**Background**

Pilots who film on long flights build their own camera quadcopters on 7-inch propellers. They buy motors, electronics, camera and battery separately and need a bare frame to put them on. The frame flies outdoors, lands hard and is repaired in the field.

**Goals**

- Hold four motors, each giving up to 20 N of thrust, all at once in bursts. No motor axis may tilt more than 3 degrees.
- Carry 1.2 kg of motors, boards, camera and battery.
- Give a 20 mm wide camera a view at least 110 degrees wide, free of propellers.
- Hold two receiver antennas at least 35 mm out from the centreline and 10 mm above the battery's underside, unscreened by the body.
- Offer a tie-on place for a small accessory at the tail, below the battery's level.
- Let one broken arm be replaced with hand tools while the other three stay on.

**Constraints**

- Volume: 200 frames a year.
- Mass: at most 230 g, with the frame's own hardware.
- Carrying case, propellers off: 380 mm wide, 340 mm long, 60 mm high.
- Propellers: 178 mm discs, at least 12 mm from each other and, in plan, 8 mm from anything that stands more than 5 mm above the motors' seats.
- Motors: M3 screws on circles of 16 to 19 mm, bells up to 35 mm across. A blow along an arm must meet the frame before the motor.
- Controller stack: 40 mm square, 20 mm high, M3 holes on a 30.5 mm or 20 mm square. One more board has a 20 mm square.
- Satellite receiver: 26 x 21 x 5 mm.
- Battery: six cells, 22.2 V, lying flat under 15 mm straps. It plugs into a fixed XT60 panel connector rated 30 A, with 12 AWG leads.
- Anything that stands out at the nose, sides or tail takes a 30 N knock.

## Design

**What the flight asks of the frame**

Positions below are in mm from the middle of the controller, with x toward the tail. Three loads size the structure: 20 N up at each motor, 12 N of payload, and 30 N on whatever stands out. Thrust governs the body and the arms' stiffness, because it acts about 100 mm outside the body. The knocks govern the arms' strength, the nose and the sheet fittings.

**Motors placed round the camera's view**

A square layout on a 330 mm diagonal puts the front motors 117 mm to each side. From a lens at the front standoffs, 12 mm ahead of those motors, their discs leave a view of about 93 degrees, which is too narrow. I spread the front pair to 298 mm and draw the rear pair in to 194 mm. Each front disc then has its centre 149 mm aside and 18.5 mm behind the lens, and the free view is about 121 degrees. The frame becomes 340 mm wide.

The rear discs clear each other by 193.6 - 178 = 15.6 mm. The price is balance: the centre of thrust lies 43 mm behind the controller. A load centred over the controller puts 153/221, or 69%, of its weight on the front motors. The balance of a full build has yet to be worked out.

**Separate arms in a bolted sandwich**

Arms cut in one piece with the bottom plate would save bolts, but one broken arm would scrap the plate. I use four identical arms. Each root is clamped between a 3 mm bottom plate and a 2 mm clamp plate by three M3 x 14 bolts. The outer bolt stands 21.2 mm from the inner pair, which are 15 mm apart. Full thrust gives 20 x 97.7 / 21.2 = 92 N down at the inner pair and 112 N up at the outer bolt. The 3.1 mm holes fit closely and locate the arm.

**Arms: stiffness first**

The shank is 10.5 x 5 mm. In aluminium 7075-T6 it bends 20 x 97.7³ / (3 x 71,700 x 105) = 0.8 mm. Phenolic laminate of the same section, at about 9 GPa, would bend nearly 7 mm. At 4 mm thick, the aluminium arm would bend twice as far.

Stress peaks at the outer bolt hole: 1,950 N mm on about 8.1 x 5 mm of metal gives 60 MPa, against a yield near 500 MPa. The arm's point reaches 21.2 mm beyond the motor axis, 3.7 mm past a 35 mm bell.

**Plates: light, insulating and softer**

The plates lie close to antennas and bare solder joints. Carbon laminate would be stiffer at this weight, but it conducts and screens radio. Aluminium does too, and a bottom plate of it would add about 20 g and take the frame past 230 g. I choose phenolic laminate for the two clamp plates and glass-epoxy laminate for the bottom plate and deck, and accept a softer body.

Bottom plate and deck form an open box, 25 mm apart on eight standoffs. Its narrow waist lies at the controller. If the load is centred there, the rear motors bend the waist with up to 40 x 153 = 6,120 N mm. Shared by both plates over 40 mm of net width, that is about 100 MPa, close to what phenolic laminate bears. A waist that snaps in flight drops the craft on whoever is below, so the bottom plate and deck are cut from glass-epoxy laminate, which bears about three times as much and also passes radio. Even so, the bottom plate alone, with 15 mm of net width, would see about 270 MPa and have little to spare, so the standoff joints matter.

**Deck, antennas and tail**

Countersunk screws leave the deck flat for the battery, which lies ahead of the connector and its two low button heads. Slots 17.7 mm long take the straps, and small edge tabs stop a strap round the whole deck from sliding.

Two horns of 1 mm stainless spring steel 301 lean out and up. Their necks hold the antennas about 44 mm from the centreline and 12 mm above the deck. A 30 N knock at the tip gives 687 N mm on a 9.6 x 1 mm foot, or 430 MPa, which spring strip takes elastically. The tail bracket is the same sheet and sees about 320 MPa.

The feet lie in recesses 1 mm deep, so all eight standoffs can be one stock length.

**Nose**

A PA12 tray sits on the fork of the bottom plate as a bumper. Its pocket, 30.5 x 25.4 x 6 mm, takes the receiver. A 30 N knock gives at most about 16 MPa in the tray's walls and 72 MPa in the bottom plate, where two openings narrow it behind the fork.

**Making 200 a year**

Moulds don't suit this volume. Plates and arms are routed from sheet, so inside corners of their outlines have a radius of at least 1.25 mm; the connector windows need a smaller cutter. The arms are turned over to round the long edges of both faces, where motor wires run, and are then anodised. The tray is printed in nylon powder. Horns and bracket are laser-cut and bent once, with a 4 mm inside radius to suit hard strip. Screws, nuts, standoffs and the XT60 connector are bought.

**Power and wiring**

The connector sits flush in the deck. Its solder cups open toward the controller and end 4.7 mm above the rear clamp plate, so the leads run forward level. It hangs over that plate's board mount; an owner who needs the mount moves the connector to a spare window on the left. Three motor wires run along each arm. Pulling the plug isolates the supply.

**Assembly and field repair**

1. At each end, the clamp plate pins the left arm. The right arm slides in, and all six bolts are tightened.
2. The tray is screwed on from below.
3. The deck is built on its back with connector, horns, bracket and standoffs.
4. The deck drops on, six of its standoffs passing through the clamp plates and tray, and takes eight screws from below.

A front arm comes out with the deck on. For a rear arm the deck lifts off first, because it covers some of the bolts.

**Check against the brief**

- Volume: met, no moulds needed.
- Mass: to be confirmed. Arms 84 g, plates 89 g, screws and standoffs 35 g, the rest 19 g: about 227 g. That is over my first estimate of 190 g. Glass-epoxy is about a third heavier than phenolic laminate and accounts for some 18 g. Sheet slightly over its thickness could use up the last 3 g, so the first plates must be weighed and any excess taken out before release.
- Case: met, 340 mm wide, 307 mm long and 53 mm high.
- Propeller gaps: met, 15.6 mm between discs and about 10 mm to the tail bracket, the nearest high part. The plates' lobes at the arm roots come within about 3 mm in plan, but lie well below the discs.
- Motor fit and guard: met, with slots for 16 to 19 mm circles and 3.7 mm of point beyond the bell.
- Thrust: arms met at 60 MPa, or about 120 at the hole's edge, against 500; the body sees about 100 MPa at the waist, a third of what its glass-epoxy bears, and is still to be proof-tested with its standoff joints, once notches and fatigue are worked out.
- Axis tilt: to be tested. The arm alone gives 0.7 degrees; I estimate that phenolic plates' bending would make it about 2 degrees at the rear, and the stiffer glass-epoxy less, if the standoff joints stay stiff. If the two plates bent separately, it would be well over 3. The joints' stiffness must be calculated before release, and the waist widened if they give too much.
- Payload: 12 N is small beside the thrust; to be confirmed in the same proof test.
- Camera: met, 25 mm between standoffs and 121 degrees of view. Only 17 mm remains between tray and deck, so a taller camera must sit ahead of the deck.
- Boards: met. The stack has 25 mm of height and clears the nearest standoffs by 2 mm, and the second board goes on the front clamp plate. The rear clamp plate covers two holes of a further 20 mm pattern in the bottom plate.
- Receiver: met, 26 x 21 x 5 mm in the larger nose pocket.
- Battery and plug: the fit is met, with a deck that is flat ahead of the plug, slots for 15 mm straps and a 30 A connector whose 3.3 mm cups take 12 AWG. Bursts of full thrust are missed until their length is measured. On all four motors they draw far more than 30 A, so they must stay brief. An overheated plug can start a fire beside the battery, so a leaflet in the kit asks for a flight controller that can limit current, and tells the owner to set it to cut the throttle back to 30 A by itself after each burst. How long and how often it may draw more has to be found by measuring how fast the plug heats and cools. The model has no such limit, and no frame may be sold before the leaflet gives it.
- Antennas: the position is met, 44 mm out and 12 mm up, beside plates that pass radio. That nothing screens them isn't shown: the horns are steel and the arms aluminium, so reception must be measured all round.
- Tail accessory: met, tied through the bracket's window, 6 to 12 mm below the battery.
- Knocks: the sheet fittings, arms, tray and fork hold by calculation, at 430 MPa in the steel, about 110 MPa in an arm struck at its tip, 16 MPa in the tray and 72 MPa in the fork's root, each under half of what the material bears. The deck joints that hold the horns and bracket are to be tested.
- Arm replacement: met, three bolts free an arm and its neighbour keeps its own.
- Outdoors and hard landings: not shown. The frame lands on the tips of its arm bolts, so the force on them, and the grip left after damp has swollen the phenolic, need working out.

The main weak spot is the soft body. With all plates in phenolic laminate I estimate its lowest vibration just under 30 Hz; with the glass-epoxy it is somewhat higher, and the flight controller's tuning must allow for it.

design.py (build123d, millimetres) builds the pieces and their assembly, and ends with product, the parts list, where each made piece names the folder of its shop programs. Its other words: bodies: what moves as one, the first standing still; joins: how the copies of a body hold; joints: a tree, each at 0 in the pose drawn; order: each copy with the way it comes from, and how far; carries: the load of its use; yearly: how many are made in a year; spec: the ratings, loads, sizes and flows of such a product; tools: tool points with their payload.

FILE: design.py
"""The frame kit of a 7-inch camera quadcopter, as it is sold, without motors or boards."""
import math

from build123d import *

# +x points to the tail, -y is the left side; the origin lies under the middle of the controller.
# An outline is a list of corners (x, y, radius); a symmetric one gives its right half.

ALUMINIUM = "aluminium 7075-T6"  # the arms, anodised black: as stiff and as strong as carbon-epoxy in the same section
LAMINATE = "phenolic laminate"  # the two clamp plates: as light as carbon-epoxy, but softer
GLASS_LAMINATE = "glass-epoxy laminate FR4"  # bottom and top plate: about three times as strong as phenolic, for the waist
NYLON = "PA12"
STAINLESS = "stainless spring steel 301"

# Stock and heights
BOTTOM_T, ARM_T, CLAMP_T, TOP_T = 3, 5, 2, 3
SHEET_T = 1
STANDOFF_L, ARM_BOLT_L, SCREW_L = 25, 14, 8
Z_BOTTOM = ARM_BOLT_L - CLAMP_T - ARM_T - BOTTOM_T  # the frame stands on the tips of its arm bolts
Z_ARM = Z_BOTTOM + BOTTOM_T
Z_CLAMP = Z_ARM + ARM_T
Z_TOP = Z_ARM + STANDOFF_L
Z_DECK = Z_TOP + TOP_T

# Screws
M3, M3_PITCH, M3_CLEAR = 3, 0.5, 3.2
BOLT_HOLE = 3.1  # a close fit, so that its three bolts locate each arm like dowels
BUTTON = {3: (5.7, 1.65, 2), 2.5: (4.7, 1.4, 1.5)}  # ISO 7380 by thread: head diameter, head height, key
NUT = {3: (5.5, 2.4), 2.5: (5, 2)}  # ISO 4032 by thread: across flats, height
EDGE_BREAK = 0.3  # on the outer faces of top and bottom plate, where hands, straps and wires pass
LEAD_IN = 0.3  # chamfer where a bolt or standoff enters
HEAD_D = 6.7  # countersunk head, ISO 10642 size
SMALL_HEAD_D = 5.5  # ISO 14581 size at the front pair, where a larger sink would break the edge

# Standoffs: (x, half spacing) of the four pairs, from the front
NOSE_POST, HORN_POST, MID_POST, TAIL_POST = (-86.4, 15), (-40.4, 22.8), (23.6, 22.8), (79.4, 12.9)
STANDOFF_D, STANDOFF_CLEAR = 5, 5.6
STANDOFF_EDGE = 0.1  # the ends are only deburred, which leaves 10 mm2 to bear on a plate

# Arms, measured along the arm from its outer bolt
FRONT_ROOT, FRONT_ANGLE = (-59.4, 51.6), 95
REAR_ROOT, REAR_ANGLE = (78.2, 34), 40
ARM_REACH, ARM_W, ARM_EDGE_R = 97.7, 10.5, 1
BOLT_BACK, BOLT_SPAN = 21.2, 15
ARM_BOLTS = [(0, 0), (-BOLT_BACK, BOLT_SPAN / 2), (-BOLT_BACK, -BOLT_SPAN / 2)]
FLARE_AT, FLARE_ANGLE, FLARE_R = -7.5, 25, 65
ROOT_END, ROOT_R = -25.5, 3  # the root's end between the plates
ROOT_POCKET, ROOT_POCKET_DEPTH = [(-22.5, 2.8, 2), (-14, 5.4, 2), (-4.4, 2.8, 2)], 4  # lightens the root between its bolts, under the clamp plate
MOTOR_CIRCLES, SHAFT_HOLE = (16, 19), 7  # M3 motor patterns on circles of 16 and 19 mm
PAD_LOBE_R, PAD_NOTCH_R, PAD_NECK_R = 4, 2.2, 8
POINT_L, POINT_ANGLE, POINT_R = 21.2, 20, 1.5
LOBE_R, LOBE_ANGLE, LOBE_FLARE_R = 5.7, 6, 60  # the plates' lobes over and under each root
FLANK_Y, FLANK_R = 28.5, 30  # the plates follow the rear roots' flanks this far in, past the inner bolts
CUTTER_R = 1.25  # least inside corner of a routed outline

# Board mounts: 30.5 mm and 20 mm squares
STACK, MINI_STACK = 30.5, 20
REAR_BOARD_X, FRONT_CLAMP_BOARD_X, REAR_CLAMP_BOARD_X = 35, -55.2, 48.4

# Bottom plate
BODY_HALF, WAIST_HALF, WAIST_X, WAIST_MOUTH_X, WAIST_R = 20, 15, 9.4, 12.4, 4
ARMPIT_R, HIP = 12, (37, 22.5, 25)
FORK_X, FORK_HALF, FORK_GAP_HALF, FORK_APEX_X, FORK_R = -108.6, 17.3, 11.8, -76.8, 4
FORK_HOLE, FORK_HOLE_D = (-104, 15), 2.7  # for the two screws of the nose tray
NOSE_EAR_R, MID_EAR_R, TAIL_EAR_R, EAR_BLEND_R = 3.8, 4.6, 4.3, 3
SHOULDER_HALF, SHOULDER_R = 27.8, 5  # round the second pair of standoffs
SHOULDER = [(-36, SHOULDER_HALF, 4.5), (-34.2, BODY_HALF, 4)]
BOTTOM_OPENINGS = [(FRONT_CLAMP_BOARD_X, 20), (-23.8, 20), (0, 15), (REAR_BOARD_X, 15)]  # x, diameter
FORK_OPENING, LOBE_OPENING_AT, OPENING_D = (-78, 8.4), -16.8, 10
HOLLOW_AT, HOLLOW_R = -7.8, 4.5  # the hollow between rear lobe and tail ear, along the arm
BOTTOM_WINDOW = [(-65.2, 13.8, 2), (-47.8, 14.2, 1.5), (-58.2, 26, 2)]
TAIL_NOTCH = [(66.2, 0, 0), (66.2, 10, 7), (76.5, 10, 0), (TAIL_POST[0], TAIL_POST[1], 0)]

# Clamp plates
CLAMP_BREAK = 0.4
FRONT_CLAMP_BOW_R, FRONT_CLAMP_BACK, FRONT_CLAMP_NECK_Y, FRONT_CLAMP_NECK_R = 65, -29.2, 29.6, 6
FRONT_CLAMP_SHOULDER = [(-36.2, 28.4, 5.5), (-33.6, 21, 6), (FRONT_CLAMP_BACK, 15.5, 8)]
REAR_CLAMP_FRONT, REAR_CLAMP_BACK, REAR_CLAMP_HALF, REAR_CLAMP_R = (27.5, 17.8), 83.4, 43, 5
REAR_CLAMP_NOTCH = [(REAR_CLAMP_BACK, 8.8, 3), (76.3, 6.2, 5)]
CLAMP_WINDOW = [(-63.8, 13.2, 2.5), (-44.4, 13.2, 2.5), (-59.6, 31, 2.5)]

# Top plate
TOP_FRONT, TOP_FRONT_R = -92.3, 1.5
TOP_FRONT_HALF = 17.7
TAB_XS, TAB_L, TAB_H, TAB_R = (-69.5, -7, 55.3), 6, 1.9, 0.5  # the tabs keep the battery straps in place
TOP_OPENINGS, TOP_OPENING_D = (-53.3, 37.2), 20
STRAP_SLOT_XS, STRAP_SLOT_Y, STRAP_SLOT = (-18.2, 4), 10, (17.7, 7.5)
WING_FRONT, WING_BACK, WING_Y, WING_R = 52.3, 76.8, -31.7, 3
# The feet of the sheet fittings lie flush in recesses of the underside, which clock the horns and let all standoffs be alike
RECESS_PLAY = 0.1
TAIL_RECESS = [(75.2, 19.5, 2.5), (87, 19.5, 2.5)]

# XT60E-M panel connector, and its two windows
XT_AT, SPARE_XT_AT = (55.6, 0), (65.6, -24.7)
XT_L, XT_W, XT_SQUARE_R, XT_KEY_R, XT_PLAY = 15.7, 8, 0.8, 3.4, 0.15
XT_SCREW_SPAN, XT_PIN_SPAN, XT_WALL = 20.5, 7.2, 0.6
XT_SCREW, XT_SCREW_CLEAR = 2.5, 2.7
XT_FLANGE_L, XT_FLANGE_T, XT_DROP, XT_WELL, XT_BACK_L = 27, 4.5, 9.5, 7.5, 14.8
XT_PIN_D, XT_CUP_D, XT_CUP_L = 3.5, 4.2, 3.8
XT_CUP_TURN = 90  # both solder cups open toward the front, where the speed controller sits

# Nose tray
NOSE_T, NOSE_EDGE = 8, 0.5
NOSE_TIP, NOSE_SHOULDER, NOSE_BACK = (-143.5, 0, 7.5), (-116.5, FORK_HALF, 8), (-83, 14, 0)
POCKET_X, POCKET, POCKET_R = -105.5, (30.5, 25.4), 6
POCKET_DEPTH = 6
NOSE_HEX_X, NOSE_HEX_AF, NOSE_HEX_R, NOSE_PILOT = -126.5, 9.4, 2.5, 1.8
NOSE_BORE = 5.4  # the front standoffs slide through
TRAY_SCREW, TRAY_SCREW_PITCH, TRAY_SCREW_HEAD = 2.2, 1, (4, 1.5)  # thread-forming, through the fork into the pilots

BEND_R = 4 * SHEET_T

# Antenna horn, measured from its screw and then along the blade
HORN_SWEEP, HORN_RISE, HORN_BEND_AT, HORN_HEEL = 14, 50, 8.7, 4.5
HORN_W, HORN_L, HORN_HEEL_R = 9.6, 26, 3
HORN_BLADE = [(18.2, 2.6, 0.3), (19.1, 1.4, 0.3), (21.2, 1.4, 0.3), (21.9, 2.1, 0.3), (HORN_L, 1.8, 1.7)]

# Tail bracket, measured from its bend
TAIL_BEND_X, TAIL_DROP, TAIL_L = 86, 27, 21.8
TAIL_HALF, TAIL_END_HALF, TAIL_END_R = 16.5, 9.6, 1.5
TAIL_MOUTH_HALF = 10.3
TAIL_FOOT = [(-10.6, 17.2, 3.8), (-10.6, 8.9, 3.8), (-4.6, 8.9, 3), (-2.4, TAIL_MOUTH_HALF, 2)]  # under the top plate's ears
TAIL_WINDOW = [(9.4, 0, 0), (9.4, 6, 1.5), (6.6, 6.2, 1), (3.6, TAIL_MOUTH_HALF, 5)]


def tan(degrees):
    return math.tan(math.radians(degrees))


def sin(degrees):
    return math.sin(math.radians(degrees))


def pair(x, y):
    return [(x, -y), (x, y)]


def square(x, side):
    return [*pair(x - side / 2, side / 2), *pair(x + side / 2, side / 2)]


def both_sides(half):
    """A whole outline from its right half; a corner on the centre line stays only if it is rounded."""
    return [c for c in half if c[1] or c[2]] + [(x, -y, r) for x, y, r in reversed(half) if y]


def on_arm(root, angle, u, v, *rest):
    """A point given along and across an arm, in the frame's coordinates."""
    p = Vector(u, v).rotate(Axis.Z, angle)
    return (root[0] + p.X, root[1] + p.Y, *rest)


def flare(u):
    """Half the width of an arm's flared root at u."""
    return ARM_W / 2 + (FLARE_AT - u) * tan(FLARE_ANGLE)


def flank(root, angle, side, y):
    """Where the line of a root's front (1) or rear (-1) flank reaches y."""
    (x0, y0), (x1, y1) = (on_arm(root, angle, u, side * flare(u)) for u in (FLARE_AT, ROOT_END))
    return x0 + (y - y0) * (x1 - x0) / (y1 - y0), y


def lobe(root, angle):
    """The corners of a plate's lobe: its front flank, its round end about the outer bolt, its rear flank."""
    apex = LOBE_R / sin(LOBE_ANGLE)
    u = (flare(0) - apex * tan(LOBE_ANGLE)) / (tan(FLARE_ANGLE) - tan(LOBE_ANGLE))
    return [on_arm(root, angle, *c) for c in ((u, flare(u), LOBE_FLARE_R), (apex, 0, LOBE_R), (u, -flare(u), LOBE_FLARE_R))]


def profile(corners, ears=()):
    """A sketch through rounded corners, with round ears (x, y, radius, blend radius) blended into it."""
    with BuildSketch(mode=Mode.PRIVATE) as sketch:
        with BuildLine():
            Polyline(*[c[:2] for c in corners], close=True)
        make_face()
        for x, y, r in corners:
            if r:
                fillet(sketch.vertices().sort_by_distance((x, y, 0))[0], r)
        for x, y, r, blend in ears:
            with Locations((x, y)):
                Circle(r)
            fillet([v for v in sketch.vertices() if abs(math.hypot(v.X - x, v.Y - y) - r) < 1e-4 and is_corner(sketch.sketch, v)], blend)
    face = sketch.face()
    return face if face.normal_at().Z > 0 else -face


def is_corner(sketch, vertex):
    """Whether two edges meet at an angle at this vertex."""
    ways = [e.tangent_at(t) for e in sketch.edges() for t in (0, 1) if (e.position_at(t) - Vector(vertex)).length < 1e-4]
    return ways[0].cross(ways[1]).length > 0.01


def ears(post, radius, blend=EAR_BLEND_R):
    return [(*p, radius, blend) for p in pair(*post)]


def on_tail_ear(angle):
    """Where an edge runs into the round ear of a last standoff."""
    return on_arm(TAIL_POST, angle, TAIL_EAR_R - 0.03, 0, 0)


def bolts(root, angle):
    """The six bolts of a pair of arms."""
    return [p for u, v in ARM_BOLTS for p in pair(*on_arm(root, angle, u, v))]


def mirrored(corners):
    return [(x, -y, r) for x, y, r in corners]


def xt60_outline(grow=0.0, length=XT_L):
    """The connector's keyed section, long along x, its round end toward +x."""
    x, y = length / 2 + grow, XT_W / 2 + grow
    return profile(both_sides([(-x, y, max(XT_SQUARE_R + grow, 0.3)), (x, y, XT_KEY_R + grow)]))


FRONT_BOLTS, REAR_BOLTS = bolts(FRONT_ROOT, FRONT_ANGLE), bolts(REAR_ROOT, REAR_ANGLE)
MAIN_POSTS = [*pair(*HORN_POST), *pair(*MID_POST), *pair(*TAIL_POST)]
COUNTERSINKS = [(HEAD_D, MAIN_POSTS), (SMALL_HEAD_D, pair(*NOSE_POST))]
XT_PLACES = [Location(XT_AT, 90), Location(SPARE_XT_AT, 0)]
XT_SCREWS = [(XT_AT[0], XT_AT[1] + s * XT_SCREW_SPAN / 2) for s in (-1, 1)]
SPARE_XT_SCREWS = [(SPARE_XT_AT[0] + s * XT_SCREW_SPAN / 2, SPARE_XT_AT[1]) for s in (-1, 1)]
HORN_SCREWS, TAIL_SCREWS = [(-HORN_BEND_AT, 0)], pair(TAIL_POST[0] - TAIL_BEND_X, TAIL_POST[1])
FRONT, REAR = (FRONT_ROOT, FRONT_ANGLE), (REAR_ROOT, REAR_ANGLE)
REAR_FLANK = (*flank(*REAR, 1, FLANK_Y), FLANK_R)
HORN_PLACES = [Pos(HORN_POST[0], s * HORN_POST[1]) * Rot(0, 0, s * (90 - HORN_SWEEP)) * Pos(HORN_BEND_AT, 0) for s in (-1, 1)]


def make_bottom_plate():
    """The keel: a fork for the nose tray, four lobes for the arms, board mounts, ears for the standoffs."""
    half = [
        (FORK_APEX_X, 0, FORK_R), (FORK_X, FORK_GAP_HALF, 1), (FORK_X, FORK_HALF, 1),
        (*flank(*FRONT, 1, FORK_HALF), ARMPIT_R), *lobe(*FRONT), (*flank(*FRONT, -1, SHOULDER_HALF), SHOULDER_R), *SHOULDER,
        (-WAIST_MOUTH_X, BODY_HALF, WAIST_R), (-WAIST_X, WAIST_HALF, WAIST_R), (WAIST_X, WAIST_HALF, WAIST_R), (WAIST_MOUTH_X, BODY_HALF, WAIST_R),
        (MID_POST[0], BODY_HALF, 0), (MID_POST[0], HIP[1], 0), HIP, REAR_FLANK,
        *lobe(*REAR)[:2], on_arm(*REAR, HOLLOW_AT, HOLLOW_AT * tan(LOBE_ANGLE) - LOBE_R, HOLLOW_R), on_tail_ear(30), *reversed(TAIL_NOTCH)]
    with BuildPart() as plate:
        extrude(profile(both_sides(half), [*ears(NOSE_POST, NOSE_EAR_R), *ears(MID_POST, MID_EAR_R, 2.5), *ears(TAIL_POST, TAIL_EAR_R)]), BOTTOM_T)
        with BuildSketch():
            for x, d in BOTTOM_OPENINGS:
                with Locations((x, 0)):
                    Circle(d / 2)
            with Locations(*pair(*FORK_OPENING), *pair(*on_arm(*FRONT, LOBE_OPENING_AT, 0))):
                Circle(OPENING_D / 2)
        extrude(amount=BOTTOM_T, mode=Mode.SUBTRACT)
        chamfer(plate.faces().sort_by(Axis.Z)[0].edges(), EDGE_BREAK)
        extrude([profile(BOTTOM_WINDOW), profile(mirrored(BOTTOM_WINDOW))], BOTTOM_T, mode=Mode.SUBTRACT)
        with Locations(*square(0, STACK), *square(0, MINI_STACK), *square(REAR_BOARD_X, MINI_STACK)):
            Hole(M3_CLEAR / 2)
        with Locations(*FRONT_BOLTS, *REAR_BOLTS):
            Hole(BOLT_HOLE / 2)
        with Locations(*pair(*FORK_HOLE)):
            Hole(FORK_HOLE_D / 2)
        for sink, posts in COUNTERSINKS:
            with Locations(*[Location((x, y, 0), (180, 0, 0)) for x, y in posts]):
                CounterSinkHole(M3_CLEAR / 2, sink / 2, counter_sink_angle=90)
    return plate.part


def root_pocket():
    return profile(both_sides(ROOT_POCKET))


def make_arm():
    """One of four like arms: flared root, straight shank, four-lobed motor pad and a point that guards the motor."""
    inner, outer = (d / 2 for d in MOTOR_CIRCLES)
    apex = ARM_REACH + POINT_L + POINT_R / sin(POINT_ANGLE) - POINT_R
    spear = [(ROOT_END, flare(ROOT_END), ROOT_R), (FLARE_AT, ARM_W / 2, FLARE_R), (apex - ARM_W / 2 / tan(POINT_ANGLE), ARM_W / 2, 0), (apex, 0, POINT_R)]
    with BuildPart() as arm:
        with BuildSketch() as plan:
            add(profile(both_sides(spear)))
            with Locations((ARM_REACH, 0)):
                for turn in (45, -45):
                    SlotCenterToCenter(2 * outer, 2 * PAD_LOBE_R, rotation=turn)
            for at, radius in ((-outer - 2, PAD_NECK_R), (0, PAD_NOTCH_R), (outer + 2, CUTTER_R)):
                fillet([v for v in plan.vertices() if abs(v.X - ARM_REACH - at) < 3 and is_corner(plan.sketch, v)], radius)
        extrude(amount=ARM_T)
        fillet(arm.faces().filter_by(Plane.XY).edges(), ARM_EDGE_R)
        extrude(Pos(0, 0, ARM_T) * root_pocket(), -ROOT_POCKET_DEPTH, mode=Mode.SUBTRACT)
        with BuildSketch():
            with Locations((ARM_REACH, 0)):
                Circle(SHAFT_HOLE / 2)
                with PolarLocations((inner + outer) / 2, 4, 45):
                    SlotCenterToCenter(outer - inner, M3_CLEAR)
        extrude(amount=ARM_T, mode=Mode.SUBTRACT)
        with Locations(*[(u, v, ARM_T) for u, v in ARM_BOLTS]):
            CounterSinkHole(BOLT_HOLE / 2, BOLT_HOLE / 2 + LEAD_IN, counter_sink_angle=90)
    return arm.part


def clamp_plate(outline, board_x, bolt_places, post, windows=()):
    """A bridge over two arm roots, with a 20 mm board mount; a pair of standoffs passes through it."""
    with BuildPart() as plate:
        extrude(outline, CLAMP_T)
        chamfer(plate.faces().sort_by(Axis.Z)[-1].edges(), CLAMP_BREAK)
        for window in windows:
            extrude(window, CLAMP_T, mode=Mode.SUBTRACT)
        with Locations((board_x, 0)):
            Hole(OPENING_D / 2)
        with Locations(*square(board_x, MINI_STACK)):
            Hole(M3_CLEAR / 2)
        for d, places in ((BOLT_HOLE, bolt_places), (STANDOFF_CLEAR, pair(*post))):
            with Locations(*[(x, y, CLAMP_T) for x, y in places]):
                CounterSinkHole(d / 2, d / 2 + LEAD_IN, counter_sink_angle=90)
    return plate.part


def make_front_clamp():
    half = [(*flank(*FRONT, 1, 0), FRONT_CLAMP_BOW_R), *lobe(*FRONT), (*flank(*FRONT, -1, FRONT_CLAMP_NECK_Y), FRONT_CLAMP_NECK_R), *FRONT_CLAMP_SHOULDER]
    return clamp_plate(profile(both_sides(half)), FRONT_CLAMP_BOARD_X, FRONT_BOLTS, HORN_POST, [profile(CLAMP_WINDOW), profile(mirrored(CLAMP_WINDOW))])


def make_rear_clamp():
    half = [(*REAR_CLAMP_FRONT, REAR_CLAMP_R), REAR_FLANK, lobe(*REAR)[0], (REAR_CLAMP_BACK, REAR_CLAMP_HALF, REAR_CLAMP_R), *REAR_CLAMP_NOTCH]
    return clamp_plate(profile(both_sides(half)), REAR_CLAMP_BOARD_X, REAR_BOLTS, TAIL_POST)


def deck_recesses():
    """One for the foot of each horn, and one across both ears for the tail bracket."""
    half, radius = HORN_W / 2 + RECESS_PLAY, HORN_HEEL_R + RECESS_PLAY
    horn = profile(both_sides([(-HORN_BEND_AT - HORN_HEEL - RECESS_PLAY, half, radius), (0, half, radius)]))
    return [*[place * horn for place in HORN_PLACES], profile(both_sides(TAIL_RECESS))]


def make_top_plate():
    """The battery deck: strap tabs and slots, a window for the connector and a spare one in a wing on the left."""
    def tab(x):
        return [(x - TAB_L / 2, BODY_HALF, CUTTER_R), (x - TAB_L / 2, BODY_HALF + TAB_H, TAB_R), (x + TAB_L / 2, BODY_HALF + TAB_H, TAB_R), (x + TAB_L / 2, BODY_HALF, CUTTER_R)]

    side = [(TOP_FRONT, TOP_FRONT_HALF, TOP_FRONT_R), *tab(TAB_XS[0]), *tab(TAB_XS[1])]
    notch = list(reversed(TAIL_NOTCH[1:]))
    right = [*side, *tab(TAB_XS[2]), on_tail_ear(82), *notch]
    left = [*side, (WING_FRONT, BODY_HALF, CUTTER_R), (WING_FRONT, -WING_Y, WING_R), (WING_BACK, -WING_Y, WING_R), on_tail_ear(21), *notch]
    with BuildPart() as plate:
        extrude(profile(right + mirrored(left[::-1]), [*ears(HORN_POST, MID_EAR_R), *ears(MID_POST, MID_EAR_R), *ears(TAIL_POST, TAIL_EAR_R)]), TOP_T)
        with BuildSketch():
            with Locations(*[(x, 0) for x in TOP_OPENINGS]):
                Circle(TOP_OPENING_D / 2)
            with Locations(*[p for x in STRAP_SLOT_XS for p in pair(x, STRAP_SLOT_Y)]):
                SlotOverall(*STRAP_SLOT)
        extrude(amount=TOP_T, mode=Mode.SUBTRACT)
        chamfer(plate.faces().sort_by(Axis.Z)[-1].edges(), EDGE_BREAK)
        extrude([place * xt60_outline(XT_PLAY) for place in XT_PLACES], TOP_T, mode=Mode.SUBTRACT)
        extrude(deck_recesses(), SHEET_T, mode=Mode.SUBTRACT)
        with Locations(*XT_SCREWS, *SPARE_XT_SCREWS):
            Hole(XT_SCREW_CLEAR / 2)
        for sink, posts in COUNTERSINKS:
            with Locations(*[(x, y, TOP_T) for x, y in posts]):
                CounterSinkHole(M3_CLEAR / 2, sink / 2, counter_sink_angle=90)
    return plate.part


def make_standoff():
    """A stock round spacer, threaded M3 right through."""
    with BuildPart() as post:
        with BuildSketch():
            Circle(STANDOFF_D / 2)
            Circle(M3 / 2, mode=Mode.SUBTRACT)
        extrude(amount=STANDOFF_L)
        chamfer(post.edges().filter_by(GeomType.CIRCLE), STANDOFF_EDGE)
    return post.part


def make_nose_tray():
    half = [NOSE_TIP, NOSE_SHOULDER, (NOSE_POST[0], FORK_HALF, 0), (*NOSE_POST, 0), NOSE_BACK]
    with BuildPart() as tray:
        extrude(profile(both_sides(half), ears(NOSE_POST, NOSE_EAR_R)), NOSE_T)
        with BuildSketch(Plane.XY.offset(NOSE_T)):
            with Locations((POCKET_X, 0)):
                RectangleRounded(*POCKET, POCKET_R)
        extrude(amount=-POCKET_DEPTH, mode=Mode.SUBTRACT)
        fillet(tray.edges().group_by(Axis.Z)[0] + tray.edges().group_by(Axis.Z)[-1], NOSE_EDGE)
        with BuildSketch() as socket:
            with Locations((NOSE_HEX_X, 0)):
                RegularPolygon(NOSE_HEX_AF / 2, 6, major_radius=False, rotation=30)
            fillet(socket.vertices(), NOSE_HEX_R)
        extrude(amount=NOSE_T, mode=Mode.SUBTRACT)
        with Locations(*pair(*FORK_HOLE)):
            Hole(NOSE_PILOT / 2)
        with Locations(*[(x, y, NOSE_T) for x, y in pair(*NOSE_POST)]):
            CounterSinkHole(NOSE_BORE / 2, NOSE_BORE / 2 + LEAD_IN, counter_sink_angle=90)
    return tray.part


def setback(angle):
    """How far a bend reaches to each side of the corner of the sheet's underside."""
    return (BEND_R + SHEET_T * (angle > 0)) * tan(abs(angle) / 2)


def horn_outlines():
    """The foot and the blade, each measured from the bend."""
    start = setback(HORN_RISE)
    foot = [(-HORN_BEND_AT - HORN_HEEL, HORN_W / 2, HORN_HEEL_R), (-start, HORN_W / 2, 0)]
    return [profile(both_sides(foot))], profile(both_sides([(start, HORN_W / 2, 0), *HORN_BLADE]))


def tail_outlines():
    """The two feet and the sloping plate, each measured from the bend."""
    start = setback(-TAIL_DROP)
    foot = [(-start, TAIL_MOUTH_HALF, 0), (-start, TAIL_HALF, 0), *TAIL_FOOT]
    plate = [*TAIL_WINDOW, (start, TAIL_MOUTH_HALF, 0), (start, TAIL_HALF, 0), (TAIL_L, TAIL_END_HALF, TAIL_END_R)]
    return [profile(foot), profile(mirrored(foot))], profile(both_sides(plate))


def bent_fitting(feet, blade, angle, screws):
    """Flat feet with their screw holes, one bend along y (upward if the angle is positive), and the blade beyond it."""
    hinge = Axis((-setback(angle), 0, SHEET_T + BEND_R if angle > 0 else -BEND_R), (0, -math.copysign(1, angle), 0))
    with BuildPart() as fitting:
        extrude(feet, SHEET_T)
        revolve(fitting.faces().group_by(Axis.X)[-1], hinge, abs(angle))
        with BuildSketch(Plane.XY.rotated((0, -angle, 0))):
            add(blade)
        extrude(amount=SHEET_T)
        with Locations(*screws):
            Hole(M3_CLEAR / 2)
    return fitting.part


def make_horn():
    return bent_fitting(*horn_outlines(), HORN_RISE, HORN_SCREWS)


def make_tail_bracket():
    """A sloping sheet plate with a shaped window, on the two last standoffs."""
    return bent_fitting(*tail_outlines(), -TAIL_DROP, TAIL_SCREWS)


def make_connector_body():
    """XT60E-M housing, bought: z = 0 is the top of its flange, and its shroud is flush with the deck."""
    flats, height = NUT[XT_SCREW]
    shroud, well, back = xt60_outline(), xt60_outline(-XT_WALL), xt60_outline(length=XT_BACK_L)
    with BuildPart() as body:
        with BuildSketch():
            RectangleRounded(XT_FLANGE_L, XT_W, 1)
        extrude(amount=-XT_FLANGE_T)
        extrude(shroud, TOP_T)
        extrude(back, -XT_DROP)
        extrude(Pos(0, 0, TOP_T) * well, -XT_WELL, mode=Mode.SUBTRACT)
        with BuildSketch(Plane.XY.offset(-XT_FLANGE_T)):
            with GridLocations(XT_SCREW_SPAN, 0, 2, 1):
                RegularPolygon(flats / 2 + 0.05, 6, major_radius=False, rotation=30)
        extrude(amount=height, mode=Mode.SUBTRACT)
        for span, d in ((XT_SCREW_SPAN, XT_SCREW_CLEAR), (XT_PIN_SPAN, XT_PIN_D)):
            with GridLocations(span, 0, 2, 1):
                Hole(d / 2)
    return body.part


def make_connector_pin():
    """A gilt 3.5 mm pin of the connector, moulded into the housing, with its solder cup for a 12 AWG lead."""
    r, cup, tip, floor, end = XT_PIN_D / 2, XT_CUP_D / 2, TOP_T - 0.2, TOP_T - XT_WELL, -XT_DROP - XT_CUP_L
    with BuildPart() as pin:
        with BuildSketch(Plane.XZ):
            Polygon((0, -3), (1.1, -3), (1.1, tip), (r - 0.4, tip), (r, tip - 0.5), (r, floor + 0.6), (cup, floor + 0.6), (cup, floor), (r, floor),
                    (r, -XT_DROP), (cup, -XT_DROP), (cup, end), (cup - 0.45, end), (cup - 0.45, -XT_DROP - 0.5), (0, -XT_DROP - 0.5), align=None)
        revolve(axis=Axis.Z)
        with Locations((0, 0, end)):
            Box(XT_CUP_D, XT_CUP_D, XT_CUP_L - 1.2, align=(Align.MIN, Align.CENTER, Align.MIN), mode=Mode.SUBTRACT)
    return pin.part


def button_screw(d, length):
    """ISO 7380, with its hexagon socket."""
    head, height, key = BUTTON[d]
    rim, crown = (head / 2, 0.3), (0.65 * key, height)
    with BuildPart() as screw:
        with BuildSketch(Plane.XZ):
            with BuildLine():
                Polyline(crown, (0, height), (0, -length), (d / 2 - 0.3, -length), (d / 2, 0.3 - length), (d / 2, 0), (head / 2, 0), rim)
                RadiusArc(rim, crown, -d)
            make_face()
        revolve(axis=Axis.Z)
        with BuildSketch(Plane.XY.offset(height)):
            RegularPolygon(key / 2, 6, major_radius=False)
        extrude(amount=-2 / 3 * height, mode=Mode.SUBTRACT)
    return screw.part


def make_arm_bolt():
    return button_screw(M3, ARM_BOLT_L)


def make_connector_screw():
    return button_screw(XT_SCREW, SCREW_L)


def countersunk_screw(head):
    """M3 with a 90 degree head and a T10 six-lobe socket."""
    with BuildPart() as screw:
        with BuildSketch(Plane.XZ):
            Polygon((0, 0), (0, -SCREW_L), (M3 / 2 - 0.3, -SCREW_L), (M3 / 2, 0.3 - SCREW_L), (M3 / 2, (M3 - head) / 2), (head / 2, 0), align=None)
        revolve(axis=Axis.Z)
        with BuildSketch():
            Circle(1)
            for turn in (0, 60, 120):
                SlotOverall(2.8, 0.6, rotation=turn)
        extrude(amount=-1.1, mode=Mode.SUBTRACT)
    return screw.part


def make_standoff_screw():
    return countersunk_screw(HEAD_D)


def make_front_screw():
    return countersunk_screw(SMALL_HEAD_D)


def make_tray_screw():
    """Thread-forming, for plastics, with a pan head and a T6 six-lobe socket."""
    (head, height), r = TRAY_SCREW_HEAD, TRAY_SCREW / 2
    with BuildPart() as screw:
        with BuildSketch(Plane.XZ) as section:
            Polygon((0, height), (0, -SCREW_L), (r - 0.4, -SCREW_L), (r, 0.8 - SCREW_L), (r, 0), (head / 2, 0), (head / 2, height), align=None)
            fillet(section.vertices().sort_by_distance((head / 2, height, 0))[0], height / 2)
        revolve(axis=Axis.Z)
        with BuildSketch(Plane.XY.offset(height)):
            Circle(0.65)
            for turn in (0, 60, 120):
                SlotOverall(1.75, 0.4, rotation=turn)
        extrude(amount=-0.9, mode=Mode.SUBTRACT)
    return screw.part


def hexagon_nut(d):
    """ISO 4032."""
    flats, height = NUT[d]
    r = flats / 2
    with BuildPart() as nut:
        with BuildSketch():
            RegularPolygon(r, 6, major_radius=False)
        extrude(amount=height)
        with BuildSketch(Plane.XZ):
            Polygon((d / 2, 0), (r - 0.05, 0), (r + 0.5, 0.35), (r + 0.5, height - 0.35), (r - 0.05, height), (d / 2, height), align=None)
        revolve(axis=Axis.Z, mode=Mode.INTERSECT)
    return nut.part


def make_arm_nut():
    return hexagon_nut(M3)


def make_connector_nut():
    return hexagon_nut(XT_SCREW)


if __name__ == "__main__":
    arm, post, horn, pin = make_arm(), make_standoff(), make_horn(), make_connector_pin()
    bolt, nut, xt_screw, xt_nut = make_arm_bolt(), make_arm_nut(), make_connector_screw(), make_connector_nut()
    screw, front_screw, tray_screw = make_standoff_screw(), make_front_screw(), make_tray_screw()
    over, connector = Rot(180, 0, 0), Pos(0, 0, Z_TOP) * XT_PLACES[0]
    assembly = Compound(children=[
        Pos(0, 0, Z_BOTTOM) * make_bottom_plate(),  # Bottom plate-1
        *[Pos(x, s * y, Z_ARM) * Rot(0, 0, s * a) * arm for (x, y), a in (FRONT, REAR) for s in (-1, 1)],  # Arm
        Pos(0, 0, Z_CLAMP) * make_front_clamp(),  # Front clamp plate-1
        Pos(0, 0, Z_CLAMP) * make_rear_clamp(),  # Rear clamp plate-1
        *[Pos(*p, Z_CLAMP + CLAMP_T) * bolt for p in FRONT_BOLTS + REAR_BOLTS],  # Arm bolt
        *[Pos(*p, Z_BOTTOM) * Rot(0, 0, 30) * over * nut for p in FRONT_BOLTS + REAR_BOLTS],  # Arm nut
        *[Pos(*p, Z_ARM) * post for p in pair(*NOSE_POST) + MAIN_POSTS],  # Standoff
        *[Pos(*p, Z_BOTTOM) * over * screw for p in MAIN_POSTS],  # Standoff screw
        *[Pos(*p, Z_BOTTOM) * over * front_screw for p in pair(*NOSE_POST)],  # Front keel screw
        Pos(0, 0, Z_ARM) * make_nose_tray(),  # Nose tray-1
        *[Pos(*p, Z_BOTTOM) * over * tray_screw for p in pair(*FORK_HOLE)],  # Tray screw
        *[Pos(0, 0, Z_TOP) * place * horn for place in HORN_PLACES],  # Antenna horn
        Pos(TAIL_BEND_X, 0, Z_TOP) * make_tail_bracket(),  # Tail bracket-1
        Pos(0, 0, Z_TOP) * make_top_plate(),  # Top plate-1
        connector * make_connector_body(),  # Connector body-1
        *[connector * Pos(s * XT_PIN_SPAN / 2, 0) * Rot(0, 0, XT_CUP_TURN) * pin for s in (-1, 1)],  # Connector pin
        *[Pos(*p, Z_TOP - XT_FLANGE_T) * xt_nut for p in XT_SCREWS],  # Connector nut
        *[Pos(*p, Z_DECK) * xt_screw for p in XT_SCREWS],  # Connector screw
        *[Pos(*p, Z_DECK) * screw for p in MAIN_POSTS],  # Standoff screw
        *[Pos(*p, Z_DECK) * front_screw for p in pair(*NOSE_POST)],  # Front deck screw
    ])


def copies(name, count):
    return [f"{name}-{k + 1}" for k in range(count)]


def routed(folder, material=LAMINATE):
    return {"folder": folder, "material": material, "finish": "#19191a plastic"}


def thread(male, start, end, d=M3, pitch=M3_PITCH):
    return [{"male": male, "d": d, "pitch": pitch, "from": [0, 0, start], "to": [0, 0, end]}]


def countersunk(name, head, finish):
    return {"bought": f"{name}, {PATCH}", "material": "stainless steel 304", "finish": finish, "threads": thread(True, (M3 - head) / 2, -SCREW_L)}


def arm_steps(k, clamp, angle):
    """The front (0) or rear (1) pair of arms. One gripper holds the left arm on its lobe while the other lowers the clamp plate,
    whose three hanging bolts pin it. The right arm then slides in between the plates, which hold it for its own bolts; all six are tightened last."""
    left, right = copies("Arm", 4)[2 * k:2 * k + 2]
    screws, nuts = (copies(name, 12)[6 * k:6 * k + 6] for name in ("Arm bolt", "Arm nut"))
    return [
        {"group": f"bridge {k + 1}", "steps": [{"put": [clamp]}, {"put": screws[::2], "from": UP, "travel": 25}]},
        {"put": [left], "from": UP, "travel": 20},
        {"put": [f"@bridge {k + 1}"], "from": UP, "travel": 25},
        {"put": nuts[::2], "from": DOWN, "travel": 15},
        {"put": [right], "from": [sin(90 - angle), sin(angle), 0], "travel": 40},
        {"put": screws[1::2], "from": UP, "travel": 25},
        {"put": nuts[1::2], "from": DOWN, "travel": 15}]


UP, DOWN = [0, 0, 1], [0, 0, -1]
PATCH = "with locking patch DIN 267-28"  # every M3 screw comes with it, and stays locked even if the plates settle
FRONT_SCREW = f"countersunk screw ISO 14581 M3x{SCREW_L}, six-lobe T10, A2"
XT60 = "XT60E-M panel connector 30 A"
MOTORS = [p for root in (FRONT, REAR) for p in pair(*on_arm(*root, ARM_REACH, 0))]
PAYLOAD_KG = 1.2  # motors, boards, battery and cameras of a 7-inch build
THRUST = 20  # newtons: one 2807 motor on six cells, at full throttle
KNOCK = 30  # newtons, on what stands out
HORN_REACH = HORN_BEND_AT + HORN_L * sin(90 - HORN_RISE)
HORN_TIP = on_arm(HORN_POST, 90 - HORN_SWEEP, HORN_REACH, 0, Z_TOP + HORN_L * sin(HORN_RISE))
NOSE_KNOCK_AT = (NOSE_HEX_X - NOSE_HEX_AF, 0, Z_ARM)
TAIL_TIP = (TAIL_BEND_X + TAIL_L * sin(90 - TAIL_DROP), 0, Z_TOP - TAIL_L * sin(TAIL_DROP))

# Electrics: the kit has no supply, drive or cable. Its one electric part is the XT60 connector (22.2 V, 30 A);
# the owner solders the speed controller's two leads to its cups, and bolts a motor to each pad. Unplugging it isolates the supply.
# The 12 AWG leads lie into the cups' open fronts and run level to the controller, unbent and over 3 mm above the rear clamp plate.
# A build with a board on that plate's 20 mm mount moves the connector to the spare window in the wing.
product = {
    "name": "Quadcopter frame",
    "yearly": 200,
    "pieces": {
        "Bottom plate": routed("bottom_plate", GLASS_LAMINATE),
        "Arm": {"folder": "arm", "material": ALUMINIUM, "finish": "#19191a anodised"},
        "Front clamp plate": routed("front_clamp"),
        "Rear clamp plate": routed("rear_clamp"),
        "Top plate": routed("top_plate", GLASS_LAMINATE),
        "Standoff": {"bought": f"aluminium round spacer M3 x {STANDOFF_L}, threaded, outside {STANDOFF_D}", "material": "aluminium", "finish": "aluminium", "threads": thread(False, 0, STANDOFF_L)},
        "Nose tray": {"folder": "nose_tray", "material": NYLON, "finish": "#0c0c0c plastic"},
        "Antenna horn": {"folder": "horn", "material": STAINLESS, "finish": "stainless steel"},
        "Tail bracket": {"folder": "tail_bracket", "material": STAINLESS, "finish": "stainless steel"},
        "Arm bolt": {"bought": f"button head screw ISO 7380 M3x{ARM_BOLT_L}, A2, {PATCH}", "material": "stainless steel 304", "finish": "stainless steel",
                     "threads": thread(True, 0, -ARM_BOLT_L)},
        "Arm nut": {"bought": "ISO4032 M3", "finish": "zinc steel"},
        "Standoff screw": countersunk(f"countersunk screw M3x{SCREW_L}, head to ISO 10642, six-lobe T10, A2", HEAD_D, "stainless steel"),
        "Front keel screw": countersunk(FRONT_SCREW + ", black", SMALL_HEAD_D, "blackened steel"),
        "Front deck screw": countersunk(FRONT_SCREW, SMALL_HEAD_D, "stainless steel"),
        "Tray screw": {"bought": f"thread-forming screw for plastics {TRAY_SCREW} x {SCREW_L}, pan head, six-lobe T6, A2, black", "material": "stainless steel 304",
                       "finish": "blackened steel", "threads": thread(True, 0, -SCREW_L, TRAY_SCREW, -TRAY_SCREW_PITCH)},
        "Connector body": {"bought": XT60, "material": "PA6", "finish": "#f0b400 plastic", "grams": 1.7},
        "Connector pin": {"bought": XT60, "material": "brass C360", "finish": "brass", "grams": 1},  # gold-plated
        "Connector screw": {"bought": f"ISO7380 M{XT_SCREW}x{SCREW_L}", "finish": "stainless steel"},
        "Connector nut": {"bought": f"ISO4032 M{XT_SCREW}", "finish": "zinc steel"},
    },
    "bodies": {"frame": ["Bottom plate-1"]},
    "joins": [],
    "joints": [],
    # Arm bolts are tightened to 0.6 N m (70 MPa under head and nut), standoff screws to 0.5 N m (85 MPa under a standoff).
    "order": [
        {"put": ["Bottom plate-1"]},
        *arm_steps(0, "Front clamp plate-1", FRONT_ANGLE),
        *arm_steps(1, "Rear clamp plate-1", REAR_ANGLE),
        {"put": ["Nose tray-1"], "from": UP, "travel": 20},
        {"put": copies("Tray screw", 2), "from": DOWN, "travel": 20},
        # The deck is built on its back: each fitting goes over its screws into its recess, and the standoffs are run on after it.
        # It goes on, and comes off for service, as one unit, by the eight screws in the bottom plate.
        {"group": "deck", "steps": [
            {"put": ["Top plate-1"]},
            {"put": ["Connector body-1", *copies("Connector pin", 2)], "from": DOWN, "travel": 15},
            {"put": copies("Connector nut", 2), "from": DOWN, "travel": 15},
            {"put": copies("Connector screw", 2), "from": UP, "travel": 15},
            {"put": copies("Standoff screw", 12)[6:] + copies("Front deck screw", 2), "from": UP, "travel": 20},
            {"put": copies("Antenna horn", 2) + ["Tail bracket-1"], "from": DOWN, "travel": 30},
            {"put": copies("Standoff", 8), "from": DOWN, "travel": 20}]},
        {"put": ["@deck"], "from": UP, "travel": 30},
        {"put": copies("Standoff screw", 12)[:6] + copies("Front keel screw", 2), "from": DOWN, "travel": 20},
    ],
    # The whole payload is put on the deck; in a build the motors sit on the arms and the boards on the bottom plate
    "tools": [{"on": "Top plate-1", "at": [0, 0, Z_DECK], "payload_kg": PAYLOAD_KG}],
    "carries": [{"on": ["Top plate-1"], "newtons": round(PAYLOAD_KG * 9.81)}],
    "spec": {
        "grams": 227,
        "loads": [
            *[{"on": arm, "newtons": THRUST, "way": UP, "at": [x, y, Z_CLAMP]} for arm, (x, y) in zip(copies("Arm", 4), MOTORS)],
            {"on": "Nose tray-1", "newtons": KNOCK, "way": UP, "at": NOSE_KNOCK_AT},
            {"on": "Antenna horn-2", "newtons": KNOCK, "way": DOWN, "at": HORN_TIP},
            {"on": "Tail bracket-1", "newtons": KNOCK, "way": DOWN, "at": TAIL_TIP}],
        "mates": [["Bottom plate-1", f"holes {STACK}"], ["Bottom plate-1", f"holes {MINI_STACK}"]],
    },
}
